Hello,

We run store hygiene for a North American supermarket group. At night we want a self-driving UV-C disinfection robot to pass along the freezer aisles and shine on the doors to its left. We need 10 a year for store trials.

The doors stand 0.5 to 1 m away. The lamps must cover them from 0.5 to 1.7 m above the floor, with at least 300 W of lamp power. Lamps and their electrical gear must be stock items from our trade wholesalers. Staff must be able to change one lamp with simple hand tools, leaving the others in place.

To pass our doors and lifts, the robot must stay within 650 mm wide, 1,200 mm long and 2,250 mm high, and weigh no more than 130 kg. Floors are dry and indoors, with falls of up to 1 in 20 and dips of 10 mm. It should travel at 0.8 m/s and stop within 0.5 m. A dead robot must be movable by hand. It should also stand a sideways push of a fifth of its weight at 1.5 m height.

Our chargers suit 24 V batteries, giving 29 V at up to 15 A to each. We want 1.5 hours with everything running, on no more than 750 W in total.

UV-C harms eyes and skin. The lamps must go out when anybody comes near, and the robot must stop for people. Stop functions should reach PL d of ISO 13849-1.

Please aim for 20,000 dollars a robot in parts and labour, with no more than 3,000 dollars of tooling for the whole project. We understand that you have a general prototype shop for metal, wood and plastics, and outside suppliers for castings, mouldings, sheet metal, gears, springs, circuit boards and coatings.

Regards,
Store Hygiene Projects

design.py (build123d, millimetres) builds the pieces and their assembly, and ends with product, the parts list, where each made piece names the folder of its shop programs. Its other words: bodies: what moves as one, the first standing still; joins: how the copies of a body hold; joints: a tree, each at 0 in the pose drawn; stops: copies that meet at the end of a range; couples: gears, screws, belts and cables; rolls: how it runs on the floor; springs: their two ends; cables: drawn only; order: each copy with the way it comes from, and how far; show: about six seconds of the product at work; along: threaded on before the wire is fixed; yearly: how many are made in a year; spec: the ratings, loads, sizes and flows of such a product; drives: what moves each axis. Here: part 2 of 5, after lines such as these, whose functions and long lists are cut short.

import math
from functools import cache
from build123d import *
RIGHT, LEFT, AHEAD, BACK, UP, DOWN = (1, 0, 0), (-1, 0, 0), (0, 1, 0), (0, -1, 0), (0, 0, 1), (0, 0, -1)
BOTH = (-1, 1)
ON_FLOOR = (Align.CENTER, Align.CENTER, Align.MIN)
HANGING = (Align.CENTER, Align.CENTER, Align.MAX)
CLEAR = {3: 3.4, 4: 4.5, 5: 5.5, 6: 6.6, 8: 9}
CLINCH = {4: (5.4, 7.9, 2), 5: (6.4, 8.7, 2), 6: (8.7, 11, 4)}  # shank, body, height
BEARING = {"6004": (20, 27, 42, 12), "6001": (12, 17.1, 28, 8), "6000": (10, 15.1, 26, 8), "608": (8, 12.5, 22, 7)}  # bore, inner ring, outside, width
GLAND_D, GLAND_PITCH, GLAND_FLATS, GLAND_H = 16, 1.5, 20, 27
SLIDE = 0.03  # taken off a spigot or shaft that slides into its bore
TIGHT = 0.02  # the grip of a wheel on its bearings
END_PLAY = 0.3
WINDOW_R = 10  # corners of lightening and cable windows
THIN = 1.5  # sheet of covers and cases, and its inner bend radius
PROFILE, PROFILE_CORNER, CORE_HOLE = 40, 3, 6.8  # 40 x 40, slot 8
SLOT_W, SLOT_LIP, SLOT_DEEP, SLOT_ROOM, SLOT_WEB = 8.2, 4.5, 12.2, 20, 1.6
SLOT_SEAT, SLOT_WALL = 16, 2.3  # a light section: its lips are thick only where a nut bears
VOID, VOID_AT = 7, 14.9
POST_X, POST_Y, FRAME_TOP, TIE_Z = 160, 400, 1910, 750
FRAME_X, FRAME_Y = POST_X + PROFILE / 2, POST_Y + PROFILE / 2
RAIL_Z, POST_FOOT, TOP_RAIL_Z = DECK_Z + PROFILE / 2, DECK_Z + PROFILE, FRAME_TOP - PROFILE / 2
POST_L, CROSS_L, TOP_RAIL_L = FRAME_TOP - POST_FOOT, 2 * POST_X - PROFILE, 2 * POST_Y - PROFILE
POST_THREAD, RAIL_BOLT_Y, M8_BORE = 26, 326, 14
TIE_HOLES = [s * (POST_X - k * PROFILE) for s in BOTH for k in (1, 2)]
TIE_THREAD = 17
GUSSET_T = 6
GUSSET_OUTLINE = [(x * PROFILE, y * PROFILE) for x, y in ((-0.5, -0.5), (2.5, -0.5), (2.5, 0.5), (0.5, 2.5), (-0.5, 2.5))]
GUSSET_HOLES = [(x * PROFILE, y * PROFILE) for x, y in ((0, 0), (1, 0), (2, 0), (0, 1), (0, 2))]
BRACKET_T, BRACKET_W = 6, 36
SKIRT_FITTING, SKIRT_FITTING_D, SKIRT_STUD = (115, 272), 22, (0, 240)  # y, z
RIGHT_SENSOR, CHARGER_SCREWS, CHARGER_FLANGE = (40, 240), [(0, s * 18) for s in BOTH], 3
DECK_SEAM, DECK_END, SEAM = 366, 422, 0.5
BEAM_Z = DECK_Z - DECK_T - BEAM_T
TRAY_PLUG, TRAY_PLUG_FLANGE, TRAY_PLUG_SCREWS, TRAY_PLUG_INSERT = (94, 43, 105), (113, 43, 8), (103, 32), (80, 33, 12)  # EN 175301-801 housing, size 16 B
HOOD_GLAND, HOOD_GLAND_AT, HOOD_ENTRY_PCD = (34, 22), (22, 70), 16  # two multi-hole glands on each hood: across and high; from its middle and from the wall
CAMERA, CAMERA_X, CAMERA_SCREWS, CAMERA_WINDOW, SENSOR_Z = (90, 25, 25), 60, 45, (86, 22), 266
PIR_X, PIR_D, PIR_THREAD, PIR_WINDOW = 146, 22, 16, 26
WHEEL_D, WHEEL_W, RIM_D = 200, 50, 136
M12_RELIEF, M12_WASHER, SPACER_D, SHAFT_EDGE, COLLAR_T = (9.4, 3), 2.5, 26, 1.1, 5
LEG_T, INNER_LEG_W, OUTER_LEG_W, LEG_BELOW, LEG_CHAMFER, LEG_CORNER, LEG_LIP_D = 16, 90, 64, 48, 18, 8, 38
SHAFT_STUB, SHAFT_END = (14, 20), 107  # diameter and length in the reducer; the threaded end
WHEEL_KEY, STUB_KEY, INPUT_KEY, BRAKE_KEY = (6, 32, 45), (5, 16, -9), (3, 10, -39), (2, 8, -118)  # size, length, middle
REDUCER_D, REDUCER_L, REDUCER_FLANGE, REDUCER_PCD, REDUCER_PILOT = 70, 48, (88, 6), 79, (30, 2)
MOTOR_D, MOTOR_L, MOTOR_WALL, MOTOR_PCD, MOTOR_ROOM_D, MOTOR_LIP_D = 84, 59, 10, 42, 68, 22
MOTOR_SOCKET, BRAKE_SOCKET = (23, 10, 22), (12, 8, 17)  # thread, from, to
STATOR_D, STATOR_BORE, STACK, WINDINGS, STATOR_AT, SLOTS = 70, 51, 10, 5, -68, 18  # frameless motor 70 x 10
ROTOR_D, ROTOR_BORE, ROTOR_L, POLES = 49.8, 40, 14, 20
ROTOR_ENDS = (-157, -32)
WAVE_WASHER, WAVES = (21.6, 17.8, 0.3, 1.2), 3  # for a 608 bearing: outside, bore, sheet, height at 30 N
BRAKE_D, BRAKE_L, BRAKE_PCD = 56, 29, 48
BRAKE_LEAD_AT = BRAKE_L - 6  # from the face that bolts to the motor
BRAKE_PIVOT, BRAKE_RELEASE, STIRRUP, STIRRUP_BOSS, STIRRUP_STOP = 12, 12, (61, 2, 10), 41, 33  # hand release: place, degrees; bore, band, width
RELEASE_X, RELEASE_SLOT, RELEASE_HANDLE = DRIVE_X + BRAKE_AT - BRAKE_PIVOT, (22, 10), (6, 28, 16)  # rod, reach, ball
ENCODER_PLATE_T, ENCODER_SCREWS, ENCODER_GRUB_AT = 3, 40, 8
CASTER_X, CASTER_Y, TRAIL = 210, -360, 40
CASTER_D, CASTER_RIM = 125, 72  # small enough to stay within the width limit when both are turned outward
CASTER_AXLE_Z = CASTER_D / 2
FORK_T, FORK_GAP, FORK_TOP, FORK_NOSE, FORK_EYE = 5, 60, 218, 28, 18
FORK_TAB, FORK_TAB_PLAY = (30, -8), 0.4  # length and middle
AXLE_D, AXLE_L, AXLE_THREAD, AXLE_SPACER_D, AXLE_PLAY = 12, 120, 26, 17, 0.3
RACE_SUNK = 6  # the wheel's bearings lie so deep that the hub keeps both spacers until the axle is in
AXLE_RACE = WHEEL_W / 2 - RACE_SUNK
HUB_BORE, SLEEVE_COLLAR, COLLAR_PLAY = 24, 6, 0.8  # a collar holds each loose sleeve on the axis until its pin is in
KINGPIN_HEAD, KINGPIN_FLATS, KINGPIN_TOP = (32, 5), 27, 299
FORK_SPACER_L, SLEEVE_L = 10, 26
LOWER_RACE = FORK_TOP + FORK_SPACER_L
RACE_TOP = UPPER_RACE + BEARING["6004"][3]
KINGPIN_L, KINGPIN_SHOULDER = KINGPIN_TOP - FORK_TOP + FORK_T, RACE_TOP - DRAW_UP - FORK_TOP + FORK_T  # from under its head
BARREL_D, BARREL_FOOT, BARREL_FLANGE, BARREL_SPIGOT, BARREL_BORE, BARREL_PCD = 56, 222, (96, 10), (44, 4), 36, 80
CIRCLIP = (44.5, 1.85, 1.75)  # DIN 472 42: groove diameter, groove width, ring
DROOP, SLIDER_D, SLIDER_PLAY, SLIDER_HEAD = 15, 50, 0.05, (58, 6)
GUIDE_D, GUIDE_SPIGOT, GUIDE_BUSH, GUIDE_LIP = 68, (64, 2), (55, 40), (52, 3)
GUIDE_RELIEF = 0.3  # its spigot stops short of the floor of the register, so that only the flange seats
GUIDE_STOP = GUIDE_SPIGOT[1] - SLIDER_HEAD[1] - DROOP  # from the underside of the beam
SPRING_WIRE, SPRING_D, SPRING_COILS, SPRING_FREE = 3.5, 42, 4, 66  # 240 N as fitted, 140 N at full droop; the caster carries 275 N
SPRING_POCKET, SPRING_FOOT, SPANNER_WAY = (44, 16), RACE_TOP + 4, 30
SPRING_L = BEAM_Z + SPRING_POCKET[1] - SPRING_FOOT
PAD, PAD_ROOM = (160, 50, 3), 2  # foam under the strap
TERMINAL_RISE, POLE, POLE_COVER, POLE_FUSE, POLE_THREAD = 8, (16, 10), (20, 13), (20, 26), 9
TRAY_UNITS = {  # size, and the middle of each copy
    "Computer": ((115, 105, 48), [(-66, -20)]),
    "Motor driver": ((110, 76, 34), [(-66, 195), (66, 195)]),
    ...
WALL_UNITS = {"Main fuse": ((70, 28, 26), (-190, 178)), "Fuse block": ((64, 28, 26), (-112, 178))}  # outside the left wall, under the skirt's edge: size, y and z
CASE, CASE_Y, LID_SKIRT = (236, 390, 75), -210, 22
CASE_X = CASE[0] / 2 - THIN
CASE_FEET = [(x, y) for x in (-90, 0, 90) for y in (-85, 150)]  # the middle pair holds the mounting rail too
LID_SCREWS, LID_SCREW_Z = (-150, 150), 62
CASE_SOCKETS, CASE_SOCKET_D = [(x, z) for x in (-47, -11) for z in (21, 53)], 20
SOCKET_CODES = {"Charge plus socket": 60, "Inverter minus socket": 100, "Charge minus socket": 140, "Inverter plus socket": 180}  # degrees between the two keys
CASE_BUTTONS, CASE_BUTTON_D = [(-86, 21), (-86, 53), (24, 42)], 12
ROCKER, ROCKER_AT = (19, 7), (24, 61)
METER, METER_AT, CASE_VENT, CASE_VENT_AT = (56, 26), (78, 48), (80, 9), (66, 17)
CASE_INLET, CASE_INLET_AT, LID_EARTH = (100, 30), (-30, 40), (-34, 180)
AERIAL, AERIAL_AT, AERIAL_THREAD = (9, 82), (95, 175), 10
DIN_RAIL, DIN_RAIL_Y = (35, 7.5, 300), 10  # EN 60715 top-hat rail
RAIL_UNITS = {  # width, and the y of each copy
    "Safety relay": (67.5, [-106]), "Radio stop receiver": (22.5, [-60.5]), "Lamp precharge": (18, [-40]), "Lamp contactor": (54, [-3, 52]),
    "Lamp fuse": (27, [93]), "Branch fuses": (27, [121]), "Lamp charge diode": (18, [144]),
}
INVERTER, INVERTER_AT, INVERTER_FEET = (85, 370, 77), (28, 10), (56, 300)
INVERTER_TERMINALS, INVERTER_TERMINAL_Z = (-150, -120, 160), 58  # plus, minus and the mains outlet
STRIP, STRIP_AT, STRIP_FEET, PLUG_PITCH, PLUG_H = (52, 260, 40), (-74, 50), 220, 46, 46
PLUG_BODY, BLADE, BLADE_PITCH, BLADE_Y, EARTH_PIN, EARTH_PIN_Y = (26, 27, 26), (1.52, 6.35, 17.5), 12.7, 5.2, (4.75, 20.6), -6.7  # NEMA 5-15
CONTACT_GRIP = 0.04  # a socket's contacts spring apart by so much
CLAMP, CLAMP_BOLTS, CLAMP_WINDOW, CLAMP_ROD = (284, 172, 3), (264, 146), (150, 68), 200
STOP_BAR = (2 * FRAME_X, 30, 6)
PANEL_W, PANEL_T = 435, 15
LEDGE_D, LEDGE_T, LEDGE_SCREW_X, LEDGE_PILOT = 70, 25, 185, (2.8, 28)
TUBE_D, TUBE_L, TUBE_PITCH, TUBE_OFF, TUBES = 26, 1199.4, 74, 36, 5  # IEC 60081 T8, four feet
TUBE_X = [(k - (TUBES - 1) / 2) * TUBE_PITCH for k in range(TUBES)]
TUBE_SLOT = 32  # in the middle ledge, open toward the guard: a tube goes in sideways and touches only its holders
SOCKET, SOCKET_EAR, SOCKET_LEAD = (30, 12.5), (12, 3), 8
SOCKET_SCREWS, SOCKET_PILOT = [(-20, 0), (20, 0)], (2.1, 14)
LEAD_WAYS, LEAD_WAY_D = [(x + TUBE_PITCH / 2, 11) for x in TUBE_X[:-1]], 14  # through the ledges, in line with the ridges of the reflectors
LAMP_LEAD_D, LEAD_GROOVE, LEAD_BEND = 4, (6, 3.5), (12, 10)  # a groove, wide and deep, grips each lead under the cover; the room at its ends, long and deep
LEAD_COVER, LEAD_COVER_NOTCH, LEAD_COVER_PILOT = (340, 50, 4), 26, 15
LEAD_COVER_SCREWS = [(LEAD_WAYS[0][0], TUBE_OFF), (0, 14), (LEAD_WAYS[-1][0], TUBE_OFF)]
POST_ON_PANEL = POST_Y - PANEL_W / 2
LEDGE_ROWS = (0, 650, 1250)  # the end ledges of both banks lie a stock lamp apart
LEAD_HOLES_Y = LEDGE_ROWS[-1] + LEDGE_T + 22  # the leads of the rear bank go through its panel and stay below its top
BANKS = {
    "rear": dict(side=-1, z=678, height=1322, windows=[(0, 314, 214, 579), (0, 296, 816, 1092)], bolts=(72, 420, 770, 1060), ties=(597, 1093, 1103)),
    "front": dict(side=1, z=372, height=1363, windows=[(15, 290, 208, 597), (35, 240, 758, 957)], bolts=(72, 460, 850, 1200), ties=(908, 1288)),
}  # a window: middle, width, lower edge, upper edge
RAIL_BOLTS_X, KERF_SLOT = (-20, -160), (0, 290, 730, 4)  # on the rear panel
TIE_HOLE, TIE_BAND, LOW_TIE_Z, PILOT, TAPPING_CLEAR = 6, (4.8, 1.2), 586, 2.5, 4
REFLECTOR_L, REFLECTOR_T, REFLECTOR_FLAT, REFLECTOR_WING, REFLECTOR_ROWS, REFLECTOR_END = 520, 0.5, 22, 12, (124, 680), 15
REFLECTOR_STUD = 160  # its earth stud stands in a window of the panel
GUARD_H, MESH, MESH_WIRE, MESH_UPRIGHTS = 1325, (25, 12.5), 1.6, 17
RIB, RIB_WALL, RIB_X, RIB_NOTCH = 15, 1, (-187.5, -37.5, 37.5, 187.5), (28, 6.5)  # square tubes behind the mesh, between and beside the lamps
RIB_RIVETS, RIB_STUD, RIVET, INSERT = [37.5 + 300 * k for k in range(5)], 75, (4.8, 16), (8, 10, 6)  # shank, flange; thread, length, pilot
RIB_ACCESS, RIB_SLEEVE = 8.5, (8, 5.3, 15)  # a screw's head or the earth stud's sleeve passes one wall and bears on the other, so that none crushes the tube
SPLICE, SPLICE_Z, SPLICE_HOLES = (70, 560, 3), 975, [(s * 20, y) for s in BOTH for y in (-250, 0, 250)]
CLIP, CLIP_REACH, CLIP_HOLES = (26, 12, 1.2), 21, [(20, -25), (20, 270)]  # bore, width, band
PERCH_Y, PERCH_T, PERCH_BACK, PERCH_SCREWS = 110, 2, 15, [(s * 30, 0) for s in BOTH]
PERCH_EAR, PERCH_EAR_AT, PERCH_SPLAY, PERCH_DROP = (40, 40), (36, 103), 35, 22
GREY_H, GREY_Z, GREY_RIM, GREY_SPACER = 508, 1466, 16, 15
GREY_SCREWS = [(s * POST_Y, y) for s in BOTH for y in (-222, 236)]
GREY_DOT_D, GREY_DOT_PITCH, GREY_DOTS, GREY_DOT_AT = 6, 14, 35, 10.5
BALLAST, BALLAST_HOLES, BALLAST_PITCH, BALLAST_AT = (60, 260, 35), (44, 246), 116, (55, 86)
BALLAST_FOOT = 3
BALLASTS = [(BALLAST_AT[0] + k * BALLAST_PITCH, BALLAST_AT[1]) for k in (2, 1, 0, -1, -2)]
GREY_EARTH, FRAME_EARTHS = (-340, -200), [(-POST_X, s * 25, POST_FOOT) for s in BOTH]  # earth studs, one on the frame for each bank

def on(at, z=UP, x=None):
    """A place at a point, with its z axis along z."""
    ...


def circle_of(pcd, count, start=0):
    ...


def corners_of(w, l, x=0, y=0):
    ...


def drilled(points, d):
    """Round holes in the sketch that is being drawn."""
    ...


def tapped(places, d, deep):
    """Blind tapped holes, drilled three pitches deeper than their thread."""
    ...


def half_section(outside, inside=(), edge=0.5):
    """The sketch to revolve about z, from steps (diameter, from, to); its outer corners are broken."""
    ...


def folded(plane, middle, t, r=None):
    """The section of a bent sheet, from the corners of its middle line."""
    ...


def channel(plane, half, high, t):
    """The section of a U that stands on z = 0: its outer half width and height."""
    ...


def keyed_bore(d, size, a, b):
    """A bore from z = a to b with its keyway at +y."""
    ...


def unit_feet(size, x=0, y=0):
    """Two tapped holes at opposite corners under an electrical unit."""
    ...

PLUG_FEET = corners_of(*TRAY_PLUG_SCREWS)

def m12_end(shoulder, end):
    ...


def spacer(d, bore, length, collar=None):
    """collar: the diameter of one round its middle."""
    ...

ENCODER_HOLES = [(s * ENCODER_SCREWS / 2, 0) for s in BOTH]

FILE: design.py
# ---------------------------------------------------------------- casters


def make_fork_crown():
    """The origin lies on the pivot; a tab at each side sets a cheek."""
    with BuildPart() as crown:
        with BuildSketch():
            with Locations((0, FORK_NOSE)):
                Rectangle(FORK_GAP, FORK_NOSE + TRAIL + FORK_EYE, align=(Align.CENTER, Align.MAX))
            with Locations((0, FORK_TAB[1])):
                Rectangle(FORK_GAP + 2 * FORK_T, FORK_TAB[0])
            Circle(BEARING["6004"][0] / 2 + 0.15, mode=Mode.SUBTRACT)
        extrude(amount=FORK_T)
    return crown.part


def make_fork_cheek():
    """The origin lies on the pivot, at the top edge; x points forward."""
    axle, knee = (-TRAIL, CASTER_AXLE_Z - FORK_TOP), (FORK_NOSE, -6 * FORK_T)
    run, rise = knee[0] - axle[0], knee[1] - axle[1]
    back = math.degrees(math.acos(FORK_EYE / math.hypot(run, rise)) - math.atan2(rise, run))  # where the front edge leaves the eye
    with BuildPart() as cheek:
        with BuildSketch():
            with BuildLine():
                top = Polyline((-TRAIL - FORK_EYE, axle[1]), (-TRAIL - FORK_EYE, 0), (FORK_NOSE, 0), knee)
                eye = CenterArc(axle, FORK_EYE, 180, 180 - back)
                Line(top @ 1, eye @ 1)
            make_face()
            drilled([axle], AXLE_D + AXLE_PLAY)
            with Locations((FORK_TAB[1], 0)):
                Rectangle(FORK_TAB[0] + FORK_TAB_PLAY, 2 * FORK_T, mode=Mode.SUBTRACT)
        extrude(amount=FORK_T)
    return cheek.part


def make_kingpin():
    """z = 0 is the face of the head that bears under the crown."""
    with BuildPart() as pin:
        revolve(half_section([(KINGPIN_HEAD[0], -KINGPIN_HEAD[1], 0), (BEARING["6004"][0], 0, KINGPIN_SHOULDER), *m12_end(KINGPIN_SHOULDER, KINGPIN_L)], edge=SHAFT_EDGE), axis=Axis.Z)
        Box(KINGPIN_FLATS, 2 * KINGPIN_HEAD[0], 2 * KINGPIN_TOP, mode=Mode.INTERSECT)
    return pin.part


def barrel(outside, top, pocket=()):
    """The seat of both swivel bearings; z = 0 is the underside of the beam."""
    foot = BARREL_FOOT - BEAM_Z
    with BuildPart() as body:
        revolve(half_section(outside, [(BARREL_BORE, foot, top), (BEARING["6004"][2], foot, RACE_TOP - BEAM_Z), *pocket]), axis=Axis.Z)
        with Locations((0, 0, LOWER_RACE - END_PLAY - BEAM_Z)):
            Cylinder(CIRCLIP[0] / 2, CIRCLIP[1], align=HANGING, mode=Mode.SUBTRACT)
    return body.part


def flange_holes():
    """With the fork swung aside, their screws are reached from below."""
    with Locations(*circle_of(BARREL_PCD, 4, 45)):
        Hole(CLEAR[6] / 2, BARREL_FLANGE[1])


def make_caster_barrel():
    outside = [(BARREL_D, BARREL_FOOT - BEAM_Z, 0), (BARREL_FLANGE[0], -BARREL_FLANGE[1], 0), (BARREL_SPIGOT[0] - SLIDE, 0, BARREL_SPIGOT[1])]
    with BuildPart() as fixed:
        add(barrel(outside, BARREL_SPIGOT[1]))
        flange_holes()
    return fixed.part


def make_sliding_barrel():
    """Its head bears under the beam, and lands in the guide at full droop."""
    top = GUIDE_SPIGOT[1]
    outside = [(SLIDER_D - SLIDER_PLAY, BARREL_FOOT - BEAM_Z, top), (SLIDER_HEAD[0], top - SLIDER_HEAD[1], top)]
    return barrel(outside, top, [(SPRING_POCKET[0], SPRING_FOOT - BEAM_Z, top)])


def make_barrel_guide():
    top, floor = GUIDE_SPIGOT[1] - GUIDE_RELIEF, GUIDE_STOP - GUIDE_BUSH[1]
    foot = floor - GUIDE_LIP[1]
    outside = [(GUIDE_D, foot, 0), (BARREL_FLANGE[0], -BARREL_FLANGE[1], 0), (GUIDE_SPIGOT[0] - SLIDE, 0, top)]
    with BuildPart() as guide:
        revolve(half_section(outside, [(GUIDE_LIP[0], foot, top), (GUIDE_BUSH[0], floor, top), (SLIDER_HEAD[0] + 1, GUIDE_STOP, top)]), axis=Axis.Z)
        flange_holes()
    return guide.part


def make_caster_spring():
    with BuildPart() as spring:
        Cylinder(SPRING_D / 2, SPRING_L, align=ON_FLOOR)
        Hole(SPRING_D / 2 - SPRING_WIRE)
    return spring.part


def make_fork_spacer():
    return spacer(SPACER_D, BEARING["6004"][0], FORK_SPACER_L)


def make_kingpin_sleeve():
    return spacer(SPACER_D, BEARING["6004"][0], SLEEVE_L, BARREL_BORE - COLLAR_PLAY)


def make_barrel_sleeve():
    """It holds the outer rings apart, a little less than the inner ones."""
    return spacer(BEARING["6004"][2] - 0.2, BARREL_BORE, SLEEVE_L - 0.1)


def make_caster_axle():
    with BuildPart() as axle:
        revolve(half_section([(AXLE_D - SLIDE, -AXLE_L / 2, AXLE_L / 2)], edge=1.2), axis=Axis.Z)
    return axle.part


def make_axle_spacer():
    """It stands between a cheek and an inner ring, so that the nuts clamp both cheeks on the stack."""
    return spacer(AXLE_SPACER_D, AXLE_D, FORK_GAP / 2 - AXLE_RACE, BEARING["6001"][2] - COLLAR_PLAY)


def make_axle_sleeve():
    return spacer(AXLE_SPACER_D, AXLE_D, 2 * (AXLE_RACE - BEARING["6001"][3]), HUB_BORE - COLLAR_PLAY)


# ---------------------------------------------------------------- tower


def profile_section():
    face, floor = PROFILE / 2, PROFILE / 2 - SLOT_DEEP
    lip = [(face + 1, SLOT_W / 2), (face - SLOT_LIP, SLOT_W / 2), (face - SLOT_LIP, SLOT_SEAT / 2), (face - SLOT_WALL, SLOT_SEAT / 2), (face - SLOT_WALL, SLOT_ROOM / 2)]
    half = lip + [(SLOT_ROOM / 2 + SLOT_WEB, SLOT_ROOM / 2), (floor, floor - SLOT_WEB)]
    with BuildSketch() as section:
        RectangleRounded(PROFILE, PROFILE, PROFILE_CORNER)
        with PolarLocations(0, 4):
            Polygon(*half, *[(x, -y) for x, y in half[::-1]], align=None, mode=Mode.SUBTRACT)
        with GridLocations(2 * VOID_AT, 2 * VOID_AT, 2, 2):
            RectangleRounded(VOID, VOID, 1.5, mode=Mode.SUBTRACT)
        Circle(CORE_HOLE / 2, mode=Mode.SUBTRACT)
    return section.sketch


def make_post():
    with BuildPart() as post:
        extrude(profile_section(), amount=POST_L)
        Hole(4, POST_THREAD)
    return post.part


def make_bottom_rail():
    """It lies along z with +y up; one pair of bolts goes down into the beams, the other up into the posts."""
    with BuildPart() as rail:
        extrude(profile_section(), amount=FRAME_Y, both=True)
        with Locations(*[on((0, e * PROFILE / 2, s * z), (0, e, 0)) for e, z in ((1, RAIL_BOLT_Y), (-1, POST_Y)) for s in BOTH]):
            CounterBoreHole(CLEAR[8] / 2, M8_BORE / 2, SLOT_DEEP, PROFILE)
    return rail.part


def make_top_rail():
    with BuildPart() as rail:
        extrude(profile_section(), amount=TOP_RAIL_L / 2, both=True)
    return rail.part


def make_cross_rail():
    with BuildPart() as rail:
        extrude(profile_section(), amount=CROSS_L / 2, both=True)
    return rail.part


def make_tie_bar():
    with BuildPart() as bar:
        Box(CROSS_L, PROFILE, PROFILE)
        tapped([(x, 0, PROFILE / 2) for x in TIE_HOLES], 8, TIE_THREAD)
    return bar.part


def make_corner_plate():
    with BuildPart() as plate:
        with BuildSketch() as flat:
            Polygon(*GUSSET_OUTLINE, align=None)
            fillet(flat.vertices(), 2)
            drilled(GUSSET_HOLES, CLEAR[8])
        extrude(amount=GUSSET_T)
    return plate.part


PERCH_EARS = [Pos(s * PERCH_EAR_AT[0], PERCH_EAR_AT[1]) * Rot(0, 0, -s * PERCH_SPLAY) for s in BOTH]
PERCH_SENSORS = [ear * on((0, 0, -PERCH_DROP), AHEAD, RIGHT) for ear in PERCH_EARS]


def make_top_sensor_bracket():
    """It lies on the top rail, +y outward; a sensor hangs in each of its two ears."""
    t, (w, h) = PERCH_T, PERCH_EAR
    front = [tuple((ear * Pos(s * w / 2, -2 * t)).position)[:2] for ear in PERCH_EARS for s in BOTH]
    with BuildPart() as bracket:
        with BuildSketch() as flat:
            Polygon((front[0][0], -PERCH_BACK), (front[-1][0], -PERCH_BACK), *front[::-1], align=None)
            fillet(flat.vertices().group_by(Axis.Y)[0], 4)
            drilled(PERCH_SCREWS, CLEAR[6])
        extrude(amount=t)
        for ear in PERCH_EARS:
            extrude(folded(Plane(ear * Plane.YZ.location), [(-4 * t, t / 2), (-t / 2, t / 2), (-t / 2, -h)], t), amount=w / 2, both=True)
        fillet([edge for edge in bracket.edges().group_by(Axis.Z)[0] if edge.length < w / 2], 4)
        with Locations(*PERCH_SENSORS):
            Hole(SKIRT_FITTING_D / 2 + 0.2, t)
    return bracket.part


def make_battery_stop():
    with BuildPart() as bar:
        with BuildSketch():
            RectangleRounded(*STOP_BAR[:2], 3)
            drilled([(s * POST_X, 0) for s in BOTH], CLEAR[8])
        extrude(amount=STOP_BAR[2])
    return bar.part


def make_battery_clamp():
    with BuildPart() as clamp:
        with BuildSketch():
            RectangleRounded(*CLAMP[:2], 6)
            RectangleRounded(*CLAMP_WINDOW, WINDOW_R, mode=Mode.SUBTRACT)
            drilled(corners_of(*CLAMP_BOLTS), CLEAR[6])
        extrude(amount=CLAMP[2])
    return clamp.part


def make_power_case():
    w, l, h = CASE_X, CASE[1] / 2, CASE[2] - THIN
    with BuildPart() as case:
        extrude(channel(Plane.XZ, w, h - 2 * THIN, THIN), amount=l - 2 * THIN, both=True)
        extrude(channel(Plane.YZ, l, h, THIN), amount=w - 2 * THIN, both=True)
        with BuildSketch(Plane.XZ.offset(l)):  # rear wall
            for points, d in ((CASE_SOCKETS, CASE_SOCKET_D), (CASE_BUTTONS, CASE_BUTTON_D)):
                with Locations(*points):
                    Circle(d / 2 + 0.2)
            for size, at in ((METER, METER_AT), (ROCKER, ROCKER_AT)):
                with Locations(at):
                    Rectangle(*size)
            with Locations(CASE_VENT_AT):
                RectangleRounded(*CASE_VENT, 2)
        extrude(amount=-THIN, mode=Mode.SUBTRACT)
        with BuildSketch(Plane.XZ.offset(-l)):
            with Locations(CASE_INLET_AT):
                SlotOverall(*CASE_INLET)
        extrude(amount=THIN, mode=Mode.SUBTRACT)
        with Locations(*[on((0, y, LID_SCREW_Z), RIGHT) for y in LID_SCREWS]):
            Hole(CLINCH[4][0] / 2)
        with Locations(*CASE_FEET):
            Hole(CLEAR[5] / 2, THIN)
    return case.part


LID_FEET = corners_of(*INVERTER_FEET, *INVERTER_AT) + [(STRIP_AT[0], STRIP_AT[1] + s * STRIP_FEET / 2) for s in BOTH]


def make_case_lid():
    """z = 0 is its top."""
    x = (CASE[0] - THIN) / 2
    with BuildPart() as lid:
        extrude(folded(Plane.XZ, [(-x, -LID_SKIRT), (-x, -THIN / 2), (x, -THIN / 2), (x, -LID_SKIRT)], THIN), amount=CASE[1] / 2, both=True)
        with Locations(*[on((0, y, LID_SCREW_Z - CASE[2]), RIGHT) for y in LID_SCREWS]):
            Hole(CLEAR[5] / 2)
        with Locations(*LID_FEET):
            Hole(CLEAR[4] / 2, THIN)
        with Locations(LID_EARTH):
            Hole(CLEAR[5] / 2, THIN)
        with Locations(AERIAL_AT):
            Hole(AERIAL_THREAD / 2 + 0.2, THIN)
    return lid.part


BALLAST_SCREWS = [p for at in BALLASTS for p in corners_of(*BALLAST_HOLES, *at)]


def make_ballast_panel():
    with BuildPart() as panel:
        extrude(channel(Plane.XZ, FRAME_Y, GREY_RIM, THIN), amount=GREY_H / 2 - 2 * THIN, both=True)
        extrude(channel(Plane.YZ, GREY_H / 2, GREY_RIM, THIN), amount=FRAME_Y - 2 * THIN, both=True)
        with BuildSketch(Plane.YZ.offset(FRAME_Y)):
            with Locations((0, GREY_DOT_AT)), GridLocations(GREY_DOT_PITCH, 0, GREY_DOTS, 1):
                Circle(GREY_DOT_D / 2)
        extrude(amount=-THIN, mode=Mode.SUBTRACT)
        for points, d in ((GREY_SCREWS, CLEAR[6]), (BALLAST_SCREWS, CLEAR[4]), ([GREY_EARTH], CLEAR[5])):
            with Locations(*points):
                Hole(d / 2, THIN)
    return panel.part


# ---------------------------------------------------------------- lamp banks

REFLECTOR_HOLES = [(s * TUBE_PITCH, z) for s in BOTH for z in (REFLECTOR_END, REFLECTOR_L - REFLECTOR_END)]


def panel_holes(name):
    """The holes of a lamp panel by their use."""
    bank = BANKS[name]
    s, z = bank["side"], bank["z"]
    return {
        "post": [(-s * POST_ON_PANEL, y) for y in bank["bolts"]],
        "rail": [(x, TOP_RAIL_Z - z) for x in RAIL_BOLTS_X if z + bank["height"] > FRAME_TOP],
        "ledge": [(e * LEDGE_SCREW_X, y + LEDGE_T / 2) for y in LEDGE_ROWS for e in BOTH],
        "reflector": [(x, row + y) for row in REFLECTOR_ROWS for x, y in REFLECTOR_HOLES],
        "splice": [(s * PANEL_W / 2 - x, SPLICE_Z + y - z) for x, y in SPLICE_HOLES + CLIP_HOLES if x * s > 0],
        "tie": [(-s * (POST_ON_PANEL - (PROFILE + TIE_BAND[1]) / 2), y) for y in bank["ties"]],
    }


def lamp_panel(name):
    bank, holes = BANKS[name], panel_holes(name)
    with BuildPart() as panel:
        with BuildSketch():
            Rectangle(PANEL_W - 2 * SEAM, bank["height"], align=(Align.CENTER, Align.MIN))
            for x, w, low, high in bank["windows"]:
                with Locations((x, (low + high) / 2)):
                    RectangleRounded(w, high - low, 6, mode=Mode.SUBTRACT)
            drilled(holes["post"] + holes["rail"], CLEAR[8])
            drilled(holes["reflector"] + holes["splice"], PILOT)
            drilled(holes["tie"], TIE_HOLE)
        extrude(amount=PANEL_T)
        with Locations(*[on((x, y, 0), DOWN) for x, y in holes["ledge"]]):
            CounterSinkHole(CLEAR[4] / 2, 4, counter_sink_angle=90)
    return panel.part


GUSSET_ON_PANEL = (POST_ON_PANEL, TOP_RAIL_Z - BANKS["rear"]["z"])
GUSSET_POCKET, GUSSET_HEAD_HOLE = 6.5, 18
LEAD_HOLES = [(x, LEAD_HOLES_Y) for x, _ in LEAD_WAYS]


def gusset_pocket():
    with BuildSketch() as pocket:
        Polygon(*[(GUSSET_ON_PANEL[0] - x, GUSSET_ON_PANEL[1] - y) for x, y in GUSSET_OUTLINE], align=None)
        offset(amount=3, kind=Kind.INTERSECTION)
        fillet(pocket.vertices(), 6)
    return pocket.sketch


def make_rear_lamp_panel():
    x, w, y, h = KERF_SLOT
    with BuildPart() as panel:
        add(lamp_panel("rear"))
        extrude(gusset_pocket(), amount=GUSSET_POCKET, dir=UP, mode=Mode.SUBTRACT)
        with Locations(*[(GUSSET_ON_PANEL[0] - a, GUSSET_ON_PANEL[1] - b) for a, b in GUSSET_HOLES]):
            Hole(GUSSET_HEAD_HOLE / 2)
        with Locations(*LEAD_HOLES):
            Hole(LEAD_WAY_D / 2)
        with BuildSketch(), Locations((x, y)):
            SlotOverall(w, h)
        extrude(amount=h, mode=Mode.SUBTRACT)
    return panel.part


def make_front_lamp_panel():
    return lamp_panel("front")

SOCKET_PILOTS = [(x + a, TUBE_OFF + b) for x in TUBE_X for a, b in SOCKET_SCREWS]
LEAD_RUNS = [(Vector(TUBE_X[tube], TUBE_OFF), Vector(LEAD_WAYS[way])) for tube, way in ((0, 0), (1, 0), (2, 1), (2, 2), (3, 3), (4, 3))]
LEAD_GROOVES = [(a, b, LEAD_GROOVE[1]) for a, b in LEAD_RUNS]  # from, to, depth
LEAD_GROOVES += [(a, a + (b - a).normalized() * LEAD_BEND[0], LEAD_BEND[1]) for run in LEAD_RUNS for a, b in (run, run[::-1])]


def ledge_blank():
    with BuildPart() as ledge:
        with BuildSketch():
            Rectangle(PANEL_W - 2 * SEAM, LEDGE_D, align=(Align.CENTER, Align.MIN))
            with Locations(*[(x, LEDGE_D) for x in RIB_X]):
                RectangleRounded(RIB_NOTCH[0], 2 * RIB, RIB_NOTCH[1], mode=Mode.SUBTRACT)
            drilled(LEAD_WAYS, LEAD_WAY_D)
        extrude(amount=LEDGE_T)
        with Locations(*[on((s * LEDGE_SCREW_X, 0, LEDGE_T / 2), BACK) for s in BOTH]):
            Hole(LEDGE_PILOT[0] / 2, LEDGE_PILOT[1])
        with Locations(*[on((s * RIB_X[-1], LEDGE_D - RIB, LEDGE_T / 2), AHEAD) for s in BOTH]):
            Hole(INSERT[2] / 2, INSERT[1] + 2)
    return ledge.part


def make_ledge():
    """It carries five lamp holders; at the top of a bank it lies upside down."""
    with BuildPart() as ledge:
        add(ledge_blank())
        with Locations(*[(x, TUBE_OFF) for x in TUBE_X]):
            Hole(SOCKET_LEAD / 2)
        with Locations(*[(x, y, LEDGE_T) for x, y in SOCKET_PILOTS]):
            Hole(SOCKET_PILOT[0] / 2, SOCKET_PILOT[1])
        for a, b, deep in LEAD_GROOVES:
            with BuildSketch():
                SlotCenterPoint((a + b) / 2, b, LEAD_GROOVE[0])
            extrude(amount=deep, dir=UP, mode=Mode.SUBTRACT)
        with Locations(*[on((x, y, 0), DOWN) for x, y in LEAD_COVER_SCREWS]):
            Hole(PILOT / 2, LEAD_COVER_PILOT)
    return ledge.part


def make_lead_cover():
    """It shuts the grooves of a ledge and pinches each lead by 0.5, so that no pull reaches a lamp holder."""
    with BuildPart() as cover:
        with BuildSketch():
            RectangleRounded(*LEAD_COVER[:2], 4, align=(Align.CENTER, Align.MIN))
            with Locations(*[(x, 0) for x, _ in LEAD_WAYS]):  # open toward the panel, so that it goes on after the leads
                SlotCenterToCenter(2 * LEAD_WAYS[0][1], LEAD_COVER_NOTCH, rotation=90, mode=Mode.SUBTRACT)
            drilled(LEAD_COVER_SCREWS, TAPPING_CLEAR)
        extrude(amount=LEAD_COVER[2])
    return cover.part


def make_middle_ledge():
    with BuildPart() as ledge:
        add(ledge_blank())
        with BuildSketch(), Locations(*[(x, LEDGE_D) for x in TUBE_X]):
            SlotCenterToCenter(2 * (LEDGE_D - TUBE_OFF), TUBE_SLOT, rotation=90)
        extrude(amount=LEDGE_T, mode=Mode.SUBTRACT)
    return ledge.part


def make_reflector():
    """Five troughs with flanks at 45 degrees, one behind each tube."""
    t, flat = REFLECTOR_T, REFLECTOR_FLAT / 2
    middle = [p for x in TUBE_X for p in ((x - flat, t / 2), (x + flat, t / 2), (x + TUBE_PITCH / 2, t / 2 + TUBE_PITCH / 2 - flat))][:-1]
    tip = (middle[-1][0] + REFLECTOR_WING, t / 2 + REFLECTOR_WING)
    with BuildPart() as reflector:
        extrude(folded(Plane.XY, [(-tip[0], tip[1]), *middle, tip], t, 2 * t), amount=REFLECTOR_L, dir=UP)
        with Locations(*[on((x, 0, z), AHEAD) for x, z in REFLECTOR_HOLES]):
            Hole(TAPPING_CLEAR / 2, 2 * t)
        with Locations(on((0, 0, REFLECTOR_STUD), AHEAD)):
            Hole(CLEAR[5] / 2, 2 * t)
    return reflector.part


RIB_SCREWS = [z + LEDGE_T / 2 for z in LEDGE_ROWS]
RIB_HOLES = [(1, RIB_SCREWS, RIB_ACCESS), (1, [RIB_STUD], CLEAR[5]), (1, RIB_RIVETS, RIVET[0] + 0.1), (-1, RIB_SCREWS, CLEAR[4]), (-1, [RIB_STUD], RIB_ACCESS)]  # wall, heights, diameter


def make_guard_rib():
    """The mesh lies on its +y side."""
    with BuildPart() as rib:
        with BuildSketch():
            Rectangle(RIB, RIB)
            Rectangle(RIB - 2 * RIB_WALL, RIB - 2 * RIB_WALL, mode=Mode.SUBTRACT)
        extrude(amount=GUARD_H)
        for s, heights, d in RIB_HOLES:
            with Locations(*[on((0, s * RIB / 2, z), (0, s, 0)) for z in heights]):
                Hole(d / 2, RIB / 2)
    return rib.part


def make_splice_strip():
    with BuildPart() as strip:
        with BuildSketch():
            RectangleRounded(*SPLICE[:2], 3)
            drilled(SPLICE_HOLES + CLIP_HOLES, TAPPING_CLEAR)
        extrude(amount=SPLICE[2])
    return strip.part


# ---------------------------------------------------------------- standard parts

CAP_HEAD = {3: (5.5, 2.5), 4: (7, 3), 5: (8.5, 4), 6: (10, 5), 8: (13, 6)}  # head, key
BUTTON_HEAD = {3: (5.7, 1.65, 2), 4: (7.6, 2.2, 2.5), 5: (9.5, 2.75, 3), 6: (10.5, 3.3, 4), 8: (14, 4.4, 5)}  # head, height, key
LOCK_NUT = {4: (7, 3.2, 5), 5: (8, 4.7, 6.2), 6: (10, 5.2, 7), 12: (18, 10.8, 14.4)}  # across flats, hexagon, over all
WASHER = {8: (8.4, 21, 4), 12: (13, 24, M12_WASHER)}


def screw(head, d, length, key=0, deep=0, point=0.6):
    """head: the (radius, z) corners of the head, from the shank to the top. With no key it has a cross recess."""
    top = head[-1][1]
    with BuildPart() as part:
        with BuildSketch(Plane.XZ):
            Polygon((0, -length), (max(d / 2 - point, 0.15), -length), (d / 2, point - length), *head, (0, top), align=None)
        revolve(axis=Axis.Z)
        with BuildSketch(Plane.XY.offset(top)):
            if key:
                RegularPolygon(key / 2, 6, major_radius=False)
            else:
                Rectangle(0.9 * d, 0.2 * d)
                Rectangle(0.2 * d, 0.9 * d)
        extrude(amount=-deep, mode=Mode.SUBTRACT)
    return part.part


@cache
def cap_screw(d, length):
    r, key = CAP_HEAD[d][0] / 2, CAP_HEAD[d][1]
    return screw([(d / 2, 0), (r, 0), (r, 0.9 * d), (r - 0.1 * d, d)], d, length, key, 0.55 * d)


@cache
def button_screw(d, length):
    w, h, key = BUTTON_HEAD[d]
    return screw([(d / 2, 0), (w / 2, 0), (w / 2, 0.15 * h), (0.45 * w, 0.42 * h), (0.35 * w, 0.76 * h), (0.22 * w, h)], d, length, key, 0.6 * h)


@cache
def sunk_screw(d, length):
    return screw([(d / 2, -0.62 * d), (1.12 * d, 0)], d, length, BUTTON_HEAD[d][2], 0.4 * d)


@cache
def wood_screw(d, length):
    return screw([(d / 2, -d / 2), (d, 0)], d, length, deep=0.4 * d, point=1.2 * d)


@cache
def tapping_screw(d, length):
    return screw([(d / 2, 0), (0.95 * d, 0), (0.95 * d, 0.48 * d), (0.63 * d, 0.83 * d)], d, length, deep=0.45 * d, point=0.8 * d)


def set_screw(d, length):
    return screw([(d / 2, 0)], d, length, d / 2, 0.4 * length, 0.4)


@cache
def ring(d, bore, length, edge=0):
    with BuildPart() as part:
        revolve(half_section([(d, 0, length)], [(bore, 0, length)] if bore else [], edge), axis=Axis.Z)
    return part.part


def washer(d):
    bore, outside, t = WASHER[d]
    return ring(outside, bore, t)


@cache
def nut(d, flats, high, crown=0):
    with BuildPart() as part:
        with BuildSketch():
            RegularPolygon(flats / 2, 6, major_radius=False)
        extrude(amount=high)
        if crown:
            Cylinder(0.46 * flats, crown, align=ON_FLOOR)
        Hole(d / 2)
    return part.part


def lock_nut(d):
    return nut(d, *LOCK_NUT[d])


@cache
def clinch_nut(d):
    shank, body, high = CLINCH[d]
    with BuildPart() as part:
        revolve(half_section([(shank, -0.9, 0), (body, 0, high)], [(d, -0.9, high)], 0), axis=Axis.Z)
    return part.part


@cache
def slot_nut(d):
    """Drop-in nut for slot 8; its shoulders lie on z = 0, the groove runs along x."""
    half = [(3.9, 1.2), (3.9, 0), (6.75, 0), (6.75, -4), (4.35, -6.4)]
    with BuildPart() as part:
        with BuildSketch(Plane.YZ.offset(-8)):
            Polygon(*half, *[(-y, z) for y, z in half[::-1]], align=None)
        extrude(amount=22, dir=RIGHT)
        with Locations((11.5, 0, -6.4)):
            Cylinder(1.5, 1.3, align=HANGING)  # the sprung ball
        Hole(d / 2)
    return part.part


def inner_ring(name):
    bore, shoulder, _, width = BEARING[name]
    return ring(shoulder, bore, width, 0.3)


def outer_ring(name):
    _, shoulder, outside, width = BEARING[name]
    return ring(outside, shoulder + 0.6, width, 0.3)


@cache
def parallel_key(size, length):
    with BuildPart() as key:
        with BuildSketch():
            SlotOverall(length, size)
        extrude(amount=size)
    return key.part


def make_wood_insert():
    d, length, _ = INSERT
    with BuildPart() as insert:
        revolve(half_section([(d, -length, 0)], [(4, -length, 0)], 0.3), axis=Axis.Z)
        with BuildSketch():
            RegularPolygon(2.1, 6, major_radius=False)
        extrude(amount=-3, mode=Mode.SUBTRACT)
    return insert.part


def make_blind_rivet():
    """As set through a wire of the mesh and a wall of the rib."""
    (d, flange), grip = RIVET, MESH_WIRE + RIB_WALL
    with BuildPart() as rivet:
        with BuildSketch(Plane.XZ):
            Polygon((1.4, 1.8), (flange / 2, 0.6), (flange / 2, 0), (d / 2, 0), (d / 2, -grip), (0.7 * d, -grip - 0.4), (0.7 * d, -grip - 2), (d / 2, -grip - d), (1.4, -grip - d), align=None)
        revolve(axis=Axis.Z)
    return rivet.part


def make_wire_nut():
    with BuildPart() as cap:
        Cone(5.5, 3.5, 22, align=ON_FLOOR)
        Cone(4.5, 1.5, 16, align=ON_FLOOR, mode=Mode.SUBTRACT)
    return cap.part


def make_clamp_rod():
    with BuildPart() as rod:
        Cylinder(3, CLAMP_ROD, align=HANGING)
        chamfer(rod.edges().group_by(Axis.Z)[0], 0.6)
    return rod.part


def make_cable_clip():
    """Its screw stands on the origin; the loop lies toward -x."""
    d, wide, t = CLIP
    with BuildPart() as clip:
        with BuildSketch(Plane.XZ):
            with Locations((-CLIP_REACH, d / 2 + t)):
                Circle(d / 2 + t)
            with Locations((-CLIP_REACH, 0)):
                Rectangle(CLIP_REACH + wide / 2, 2 * t, align=Align.MIN)
            with Locations((-CLIP_REACH, d / 2 + t)):
                Circle(d / 2, mode=Mode.SUBTRACT)
        extrude(amount=wide / 2, both=True)
        Hole(TAPPING_CLEAR / 2)
    return clip.part


def make_circlip():
    with BuildPart() as clip:
        with BuildSketch():
            Circle(CIRCLIP[0] / 2)
            with Locations((0, -0.8)):
                Circle(CIRCLIP[0] / 2 - 3.3, mode=Mode.SUBTRACT)
            with Locations((-6, -18.5), (6, -18.5)):
                Circle(2.6)
                Circle(1.25, mode=Mode.SUBTRACT)
            Rectangle(7, CIRCLIP[0], align=(Align.CENTER, Align.MAX), mode=Mode.SUBTRACT)
        extrude(amount=CIRCLIP[2])
    return clip.part


def make_wave_washer():
    outside, bore, sheet, height = WAVE_WASHER
    turns = [math.radians(a) for a in range(0, 360, 10)]
    rims = [Edge.make_spline([(d / 2 * math.cos(a), d / 2 * math.sin(a), (height - sheet) / 2 * (1 + math.cos(WAVES * a))) for a in turns], periodic=True) for d in (bore, outside)]
    with BuildPart() as washer:
        extrude(Face.make_surface_from_curves(*rims), amount=sheet, dir=UP)
    return washer.part


def make_foot_bracket():
    """The corner runs along y; its legs lie on z = 0 and x = 0."""
    a, t = PROFILE, BRACKET_T
    with BuildPart() as bracket:
        with BuildSketch(Plane.XZ):
            Polygon((0, 0), (a, 0), (a, t), (t, a), (0, a), align=None)
            Polygon((t, t), (a - t, t), (t, a - t), align=None, mode=Mode.SUBTRACT)
        extrude(amount=BRACKET_W / 2, both=True)
        for place in (on((a / 2, 0, t), UP), on((t, 0, a / 2), RIGHT)):
            with Locations(place):
                Cylinder(8, a, align=ON_FLOOR, mode=Mode.SUBTRACT)
                Hole(CLEAR[8] / 2, t)
    return bracket.part


def cable_tie(loop, head):
    """Drawn tight round the corners of a loop."""
    wide, t = TIE_BAND
    with BuildPart() as tie:
        with BuildSketch():
            Polygon(*loop, align=None)
            offset(amount=t)
            with Locations(head):
                Rectangle(5, 8)
            Polygon(*loop, align=None, mode=Mode.SUBTRACT)
        extrude(amount=wide / 2, both=True)
    return tie.part


def make_cable_tie(board=False):
    """Round a post, or round a post and the edge of the lamp panel on it."""
    a, edge = PROFILE / 2, POST_Y - PANEL_W + SEAM
    loop = [(a, a), (-a - PANEL_T, a), (-a - PANEL_T, edge), (-a, edge), (a, -a)] if board else [(-a, a), (-a, -a), (a, -a), (a, a)]
    return cable_tie(loop, (a + 2.5, 8))


def make_lead_tie():
    """Round the battery stop and the two leads that lie on it."""
    w, t = STOP_BAR[1] / 2, STOP_BAR[2]
    return cable_tie([(-w, 0), (w, 0), (w, t), (9, t + 10), (-9, t + 10), (-w, t)], (0, t + 14))


# ---------------------------------------------------------------- bought units


@cache
def make_tyre(d=WHEEL_D, rim=RIM_D):
    r, w = d / 2, WHEEL_W / 2
    with BuildPart() as tyre:
        with BuildSketch(Plane.XZ):
            with BuildLine():
                Polyline((r - w, w), (rim / 2, w - 3), (rim / 2, 3 - w), (r - w, -w))
                ThreePointArc((r - w, -w), (r, 0), (r - w, w))
            make_face()
        revolve(axis=Axis.Z)
    return tyre.part


def wheel_centre(rim=RIM_D):
    w = WHEEL_W / 2
    half = [(0, w), (20, w), (24, 12), (rim / 2 - 8, 4), (rim / 2 - 5, w - 3), (rim / 2, w - 3)]
    with BuildPart() as centre:
        with BuildSketch(Plane.XZ):
            Polygon(*half, *[(r, -z) for r, z in half[::-1]], align=None)
        revolve(axis=Axis.Z)
    return centre.part


def make_drive_wheel():
    with BuildPart() as wheel:
        add(wheel_centre())
        keyed_bore(BEARING["6004"][0], WHEEL_KEY[0], -WHEEL_W / 2, WHEEL_W / 2)
    return wheel.part


def make_caster_wheel():
    d, width = BEARING["6001"][2:]
    with BuildPart() as wheel:
        add(wheel_centre(CASTER_RIM))
        Hole(HUB_BORE / 2)
        with Locations((0, 0, -WHEEL_W / 2), (0, 0, WHEEL_W / 2)):
            Hole((d - TIGHT) / 2, RACE_SUNK + width)
    return wheel.part


def make_reducer_case():
    outside = [(REDUCER_D, -REDUCER_L, 0), (REDUCER_FLANGE[0], -REDUCER_FLANGE[1], 0), (LEG_LIP_D - SLIDE, 0, 2.5)]
    inside = [(REDUCER_PILOT[0], -REDUCER_L, 0.5 + REDUCER_PILOT[1] - REDUCER_L), (19, -REDUCER_L, 0), (58, -30.1, -10), (34, -10, 2.5)]
    with BuildPart() as case:
        revolve(half_section(outside, inside), axis=Axis.Z)
        with Locations(*circle_of(REDUCER_PCD, 4, 45)):
            Hole(CLEAR[5] / 2, REDUCER_FLANGE[1])
        with Locations(*[(x, y, -REDUCER_L) for x, y in circle_of(MOTOR_PCD, 4, 45)]):
            Hole(2, 9)
    return case.part


def make_reducer_input():
    with BuildPart() as sun:
        revolve(half_section([(18, 3 - REDUCER_L, -30.5), (13, -30.5, -24.5)]), axis=Axis.Z)
        keyed_bore(BEARING["6000"][0], INPUT_KEY[0], 3 - REDUCER_L, ROTOR_ENDS[1] + 0.5)
    return sun.part


def make_reducer_output():
    with BuildPart() as carrier:
        revolve(half_section([(54, -24, -12), (24, -12, 2)]), axis=Axis.Z)
        with Locations((0, 0, -24)), PolarLocations(17.75, 3):
            Cylinder(10.75, 6, align=HANGING)
        keyed_bore(SHAFT_STUB[0], STUB_KEY[0], -SHAFT_STUB[1] - 1, 2)
    return carrier.part


def make_stator():
    """z = 0 is the end of the stack that seats on the shoulder; the leads leave at +z."""
    with BuildPart() as stack:
        add(ring(STATOR_D, STATOR_BORE, STACK))
        with PolarLocations(STATOR_BORE / 2, SLOTS):
            Box(2.4, 1.2, STACK, align=ON_FLOOR, mode=Mode.SUBTRACT)
    return stack.part


def make_windings():
    with BuildPart() as windings:
        for z in (-WINDINGS, STACK):
            revolve(half_section([(STATOR_D - 4, z, z + WINDINGS)], [(STATOR_BORE + 2.6, z, z + WINDINGS)], 1.2), axis=Axis.Z)
    return windings.part


def make_hall_board():
    with BuildPart() as hall:
        with BuildSketch(Plane.XY.offset(STACK + WINDINGS)):
            Circle(STATOR_D / 2 - 3)
            Circle(STATOR_BORE / 2 + 0.4, mode=Mode.SUBTRACT)
            Rectangle(STATOR_D, STATOR_D, align=(Align.MAX, Align.CENTER), mode=Mode.SUBTRACT)
        extrude(amount=1.2)
        with Locations((0, 0, STACK + 0.2)), PolarLocations(STATOR_BORE / 2 + 0.65, 3, -12, 36):
            Box(1, 2.8, WINDINGS + 0.5, align=ON_FLOOR)
    return hall.part


def make_rotor():
    with BuildPart() as rotor:
        add(ring(ROTOR_D, ROTOR_BORE, ROTOR_L, 0.3))
        with PolarLocations(ROTOR_D / 2, POLES):
            Box(5, 0.5, ROTOR_L, align=ON_FLOOR, mode=Mode.SUBTRACT)
    return rotor.part


def make_motor_socket():
    """It screws into the motor housing; the cores of the stator are crimped into its back. Its contacts are left out"""
    d, start, top = MOTOR_SOCKET
    with BuildPart() as socket:
        revolve(half_section([(GLAND_D, -8, 0), (d + 2, 0, start - 3), (d, 0, top)], [(11, -8, 4)]), axis=Axis.Z)
    return socket.part


def make_cable_plug(socket, size):
    (thread_d, start, top), (d, length) = socket, size
    with BuildPart() as plug:
        revolve(half_section([(d, start, start + 24), (d - 3, start + 24, start + length - 14), (d - 5, start + 24, start + length)], [(thread_d, start, top)]), axis=Axis.Z)
    return plug.part


BRAKE_SOCKET_AT = on((0, BRAKE_D / 2, BRAKE_LEAD_AT), AHEAD, UP)


def make_brake_body():
    """z = 0 bolts to the motor; coil and armature stand on three sleeves."""
    d, start, top = BRAKE_SOCKET
    with BuildPart() as body:
        revolve(half_section([(BRAKE_D, 5, BRAKE_L)], [(15, 5, BRAKE_L)]), axis=Axis.Z)
        with Locations(*circle_of(BRAKE_PCD, 3, 90)):
            Cylinder(2.75, 6, align=ON_FLOOR)
            Hole(1.6)
        with Locations(*[on((0, s * BRAKE_D / 2, BRAKE_PIVOT), (0, s, 0)) for s in BOTH]):
            Hole(2.05, 2)  # the pivots of the hand release, which fits either way round
        turn, half = math.radians(BRAKE_RELEASE), STIRRUP[2] / 2
        stops = (BRAKE_PIVOT - half - 1, BRAKE_PIVOT + (half + STIRRUP_STOP * math.sin(turn)) / math.cos(turn) + 1)
        with Locations(*[(s * (STIRRUP_STOP - 3), 0, z) for s in BOTH for z in stops]):
            Box(6, 6, 2)
        with Locations(BRAKE_SOCKET_AT * Pos(0, 0, start)):
            Cylinder(d / 2, top - start, align=ON_FLOOR)
            Cylinder(d / 2 - 1.5, start + 1, align=HANGING)
    return body.part


def make_brake_lever():
    """The stirrup of the hand release; it turns about y, and its handle screws in along x."""
    bore, band, wide = STIRRUP
    with BuildPart() as lever:
        with BuildSketch():
            Circle(bore / 2 + band)
            Circle(bore / 2, mode=Mode.SUBTRACT)
            with Locations((-wide / 2, 0)):
                Rectangle(bore, 2 * bore, align=(Align.MAX, Align.CENTER), mode=Mode.SUBTRACT)
        extrude(amount=wide / 2, both=True)
        with Locations(*[on((0, s * (BRAKE_D / 2 - 1.8), 0), (0, s, 0)) for s in BOTH]):
            Cylinder(2, (bore - BRAKE_D) / 2 + 2.8, align=ON_FLOOR)
        with Locations(on((STIRRUP_BOSS, 0, 0), RIGHT)):
            Cylinder(wide / 2 - 0.2, STIRRUP_BOSS - bore / 2 - band / 2, align=HANGING)
            Hole(RELEASE_HANDLE[0] / 2, 9)
    return lever.part


def make_release_handle():
    rod, reach, ball = RELEASE_HANDLE
    with BuildPart() as handle:
        revolve(half_section([(rod, -8, reach)]), axis=Axis.Z)
        with Locations((0, 0, reach)):
            Sphere(ball / 2)
    return handle.part


def make_brake_disc():
    with BuildPart() as disc:
        revolve(half_section([(40, 0, 5), (14, 0, 10)], edge=0), axis=Axis.Z)
        keyed_bore(BEARING["608"][0], BRAKE_KEY[0], 0, 10)
    return disc.part


def make_encoder():
    with BuildPart() as case:
        with BuildSketch():
            SlotCenterToCenter(ENCODER_SCREWS, 8)
            drilled(ENCODER_HOLES, CLEAR[3])
        extrude(amount=2.5)
        Cylinder(15, 14, align=ON_FLOOR)
        with Locations((0, 16, 3)):
            Box(14, 8, 8, align=ON_FLOOR)  # plug
        Hole(12.5, 12.5)
    return case.part


def make_encoder_disc():
    with BuildPart() as disc:
        revolve(half_section([(13, 1, 10), (24, 5, 6)], [(BEARING["608"][0], 1, 10)], 0), axis=Axis.Z)
        with Locations(on((6.5, 0, ENCODER_GRUB_AT), RIGHT)):
            Hole(1.5, 4)
    return disc.part


def box_unit(size, feet=(), d=4, deep=8, corner=4):
    """A cased unit that stands on z = 0, with tapped holes in its base."""
    with BuildPart() as unit:
        with BuildSketch():
            RectangleRounded(*size[:2], corner)
        extrude(amount=size[2])
        chamfer(unit.edges().group_by(Axis.Z)[-1], corner / 3)
        if feet:
            with Locations(*feet):
                Hole(d / 2, deep)
    return unit.part


def make_tray_unit(name, fins=0):
    """Its terminals stand along the middle of its top."""
    size = w, l, h = {**TRAY_UNITS, **WALL_UNITS}[name][0]
    with BuildPart() as unit:
        add(box_unit(size, unit_feet(size)))
        if fins:
            with Locations((0, 0, h)), GridLocations(w / (fins + 1), 0, fins, 1):
                Box(w / (fins + 1) / 2, l, 12, mode=Mode.SUBTRACT)
        with Locations((0, 0, h - 6)):
            Box(w - 16, 12, 6 + TERMINAL_RISE, align=ON_FLOOR)
    return unit.part


def make_tray_connector():
    """Its housing on the tray's wall, with the hood locked on; the cables come in through two glands at +y."""
    w, h, out = TRAY_PLUG
    with BuildPart() as connector:
        add(box_unit(TRAY_PLUG_FLANGE, PLUG_FEET, deep=7, corner=3))
        add(box_unit(TRAY_PLUG))
        Box(*TRAY_PLUG_INSERT, align=HANGING)
        with Locations((0, -h / 2, 22)):
            Box(w + 4, 12, 8)  # the locking lever
        with Locations(*[on((s * HOOD_GLAND_AT[0], h / 2, HOOD_GLAND_AT[1]), AHEAD) for s in BOTH]):
            Cylinder(HOOD_GLAND[0] / 2, HOOD_GLAND[1], align=ON_FLOOR)
    return connector.part


def make_battery(size, poles):
    with BuildPart() as battery:
        add(box_unit(size, corner=8))
        with Locations(*[(x, y, size[2]) for x, y in poles]):
            Cylinder(POLE[0] / 2, POLE[1], align=ON_FLOOR)
        with Locations(*[(x, y, size[2] + POLE[1]) for x, y in poles]):
            Hole(4, POLE_THREAD + 1)
    return battery.part


def make_pole_cover():  # the lug and bolt under it are left out
    with BuildPart() as cover:
        revolve(half_section([(POLE_COVER[0], 0, POLE_COVER[1])], [(POLE[0] - 0.4, 0, POLE[1])], 0.6), axis=Axis.Z)
    return cover.part


def make_pole_fuse():
    """z = 0 lies on the pole; its sheath reaches down over it."""
    with BuildPart() as fuse:
        revolve(half_section([(POLE_FUSE[0], -POLE[1] + 1, POLE_FUSE[1] - POLE[1])], [(POLE[0] + 0.6, -POLE[1], 0)], 0.4), axis=Axis.Z)
        Cylinder(4, POLE_THREAD - 1, align=HANGING)
    return fuse.part


def make_battery_pad():
    with BuildPart() as pad:
        Box(*PAD, align=HANGING)
    return pad.part


def make_panel_part(thread, flange, proud, behind, recess=0):
    """A round fitting that a nut holds in a panel; z = 0 is the panel's face."""
    with BuildPart() as part:
        revolve(half_section([(thread, -behind, 0), (flange, 0, min(3, proud)), (flange - 4, 0, proud)], [(flange - 9, proud - recess, proud)] if recess else [], 0.6), axis=Axis.Z)
    return part.part


def make_charging_socket():
    with BuildPart() as socket:
        add(make_panel_part(SKIRT_FITTING_D, 30, 9, 24, 6))
        with BuildSketch():
            SlotCenterToCenter(2 * CHARGER_SCREWS[1][1], 10, rotation=90)
            drilled(CHARGER_SCREWS, CLEAR[3])
        extrude(amount=CHARGER_FLANGE)
    return socket.part


def make_power_socket(name):
    """With its plug, which goes on only where its two keyways lie as far apart as the socket's keys."""
    with BuildPart() as socket:
        add(make_panel_part(CASE_SOCKET_D, 29, 26, 22))
        with PolarLocations(12.5, 2, 90, 2 * SOCKET_CODES[name]):
            Box(3, 3, 16, align=ON_FLOOR)
    return socket.part


def make_meter_switch():
    w, h = ROCKER
    with BuildPart() as switch:
        Box(w + 2, h + 2.5, 2, align=ON_FLOOR)
        Box(w - 0.2, h - 0.2, 16, align=HANGING)
        with Locations((0, 0, -THIN)):
            Box(w + 1, 4, 2, align=HANGING)  # snap barbs
        with Locations(Pos(0, 0, 2) * Rot(0, 10, 0)):
            Box(w - 5, h - 2, 4)
    return switch.part


def make_meter():
    with BuildPart() as meter:
        Box(METER[0] + 5, METER[1] + 5, 2.5, align=ON_FLOOR)
        Box(METER[0] - 0.2, METER[1] - 0.2, 20, align=HANGING)
        with Locations((0, 0, -THIN)):
            Box(METER[0] + 1, 8, 2, align=HANGING)  # snap barbs
        with Locations((0, 0, 2.5)):
            Box(METER[0] - 14, METER[1] - 12, 1, align=HANGING, mode=Mode.SUBTRACT)
    return meter.part


def make_meter_glass():
    with BuildPart() as glass:
        with Locations((0, 0, 2.5)):
            Box(METER[0] - 14, METER[1] - 12, 1, align=HANGING)
    return glass.part


def make_din_rail():
    w, h, l = DIN_RAIL
    half = [(w / 2, h - 0.5), (13, h - 0.5), (13, 0.5)]
    with BuildPart() as rail:
        extrude(folded(Plane.XZ, half + [(-x, z) for x, z in half[::-1]], 1, 0.8), amount=l / 2, both=True)
        with Locations(*[(x, y - DIN_RAIL_Y) for x, y in CASE_FEET if x == 0]):
            Hole(3.1, 1)
    return rail.part


def make_rail_unit(name):
    w, h, _ = DIN_RAIL
    half = [(0, h), (w / 2, h), (w / 2, h - 1), (w / 2 - 0.8, h - 1), (w / 2 - 0.8, h - 3), (45, h - 3), (45, 46), (22.5, 46), (22.5, 64), (0, 64)]
    with BuildPart() as unit:
        with BuildSketch(Plane.XZ):
            Polygon(*half[1:-1], *[(-x, z) for x, z in half[-2:0:-1]], align=None)
        extrude(amount=RAIL_UNITS[name][0] / 2, both=True)
    return unit.part


INVERTER_LAMPS = [on((INVERTER[0] / 2, y, 50), RIGHT) for y in (-155, -95)]


def make_inverter():
    w, l, h = INVERTER
    with BuildPart() as inverter:
        add(box_unit(INVERTER, corners_of(*INVERTER_FEET), corner=6))
        with Locations((-4, 0, h)):
            Box(44, 290, 1.2, mode=Mode.SUBTRACT)  # the recess for its rating plate
        with Locations(*[(0, s * (l / 2 - 14), h / 2) for s in BOTH]):  # the seams of its end caps
            Box(w + 2, 1.5, h + 2, mode=Mode.SUBTRACT)
            Box(w - 2, 1.5, h - 2)
        with Locations(*[(s * w / 2, 60, z) for s in BOTH for z in (14, 22, 30)]):
            Box(3, 180, 3, mode=Mode.SUBTRACT)  # vents
        with BuildSketch(Plane((0, l / 2, h / 2), z_dir=AHEAD)):  # the grille of its fan
            for r in (28, 21, 14):
                Circle(r)
                Circle(r - 4.5, mode=Mode.SUBTRACT)
        extrude(amount=-6, mode=Mode.SUBTRACT)
        with Locations(*[on((-w / 2, y, INVERTER_TERMINAL_Z), LEFT) for y in INVERTER_TERMINALS]):
            Cylinder(8, TERMINAL_RISE, align=ON_FLOOR)
        with Locations(on((17, -l / 2, 44), BACK)):  # the head of the screw in its end cap
            Cylinder(4, 2, align=ON_FLOOR)
    return inverter.part


PLUGS = [(0, k * PLUG_PITCH) for k in range(-2, 3)]


def make_socket_strip():
    with BuildPart() as strip:
        add(box_unit(STRIP, [(0, s * STRIP_FEET / 2) for s in BOTH], corner=8))
        with Locations(*[(x, y + BLADE_Y, STRIP[2]) for x, y in PLUGS]), GridLocations(BLADE_PITCH, 0, 2, 1):
            Box(BLADE[0] - CONTACT_GRIP, BLADE[1], BLADE[2] + 1, align=HANGING, mode=Mode.SUBTRACT)
        with Locations(*[(x, y + EARTH_PIN_Y, STRIP[2]) for x, y in PLUGS]):
            Hole((EARTH_PIN[0] - CONTACT_GRIP) / 2, EARTH_PIN[1] + 1)
    return strip.part


def make_plug():
    with BuildPart() as plug:
        add(box_unit(PLUG_BODY, corner=6))
        with Locations((0, 0, PLUG_BODY[2])):
            Cone(7, 5, PLUG_H - PLUG_BODY[2], align=ON_FLOOR)
        with Locations((0, BLADE_Y)), GridLocations(BLADE_PITCH, 0, 2, 1):
            Box(*BLADE, align=HANGING)
        with Locations((0, EARTH_PIN_Y)):
            Cylinder(EARTH_PIN[0] / 2, EARTH_PIN[1], align=HANGING)
    return plug.part


def make_ballast():
    w, l, h = BALLAST
    with BuildPart() as ballast:
        with BuildSketch():
            RectangleRounded(w, l, 3)
            drilled(corners_of(*BALLAST_HOLES), CLEAR[4])
        extrude(amount=BALLAST_FOOT)
        add(box_unit((w - 2, l - 28, h)))
    return ballast.part


def make_camera():
    w, h, deep = CAMERA
    with BuildPart() as camera:
        with BuildSketch():
            SlotOverall(w, h)
        extrude(amount=deep)
        with Locations((-25, 0, deep), (0, 0, deep), (25, 0, deep)):
            Hole(5, 1.5)
        with GridLocations(CAMERA_SCREWS, 0, 2, 1):
            Hole(1.5, 6)
    return camera.part


def make_person_sensor():
    with BuildPart() as sensor:
        revolve(half_section([(PIR_THREAD, -14, 0), (PIR_D, 0, 28)], edge=0), axis=Axis.Z)
        fillet(sensor.edges().group_by(Axis.Z)[-1], PIR_D / 2 - 1)
    return sensor.part


def make_flank_sensor():
    with BuildPart() as sensor:
        revolve(half_section([(SKIRT_FITTING_D, -24, 9), (28, 0, 2.5)], edge=0), axis=Axis.Z)
        fillet(sensor.edges().group_by(Axis.Z)[-1], 6)
    return sensor.part


def make_aerial():
    d, length = AERIAL
    with BuildPart() as aerial:
        revolve(half_section([(AERIAL_THREAD, -10, 0), (2 * d, 0, 6), (d, 0, length)], edge=0), axis=Axis.Z)
        fillet(aerial.edges().group_by(Axis.Z)[-1], d / 2 - 1)
    return aerial.part
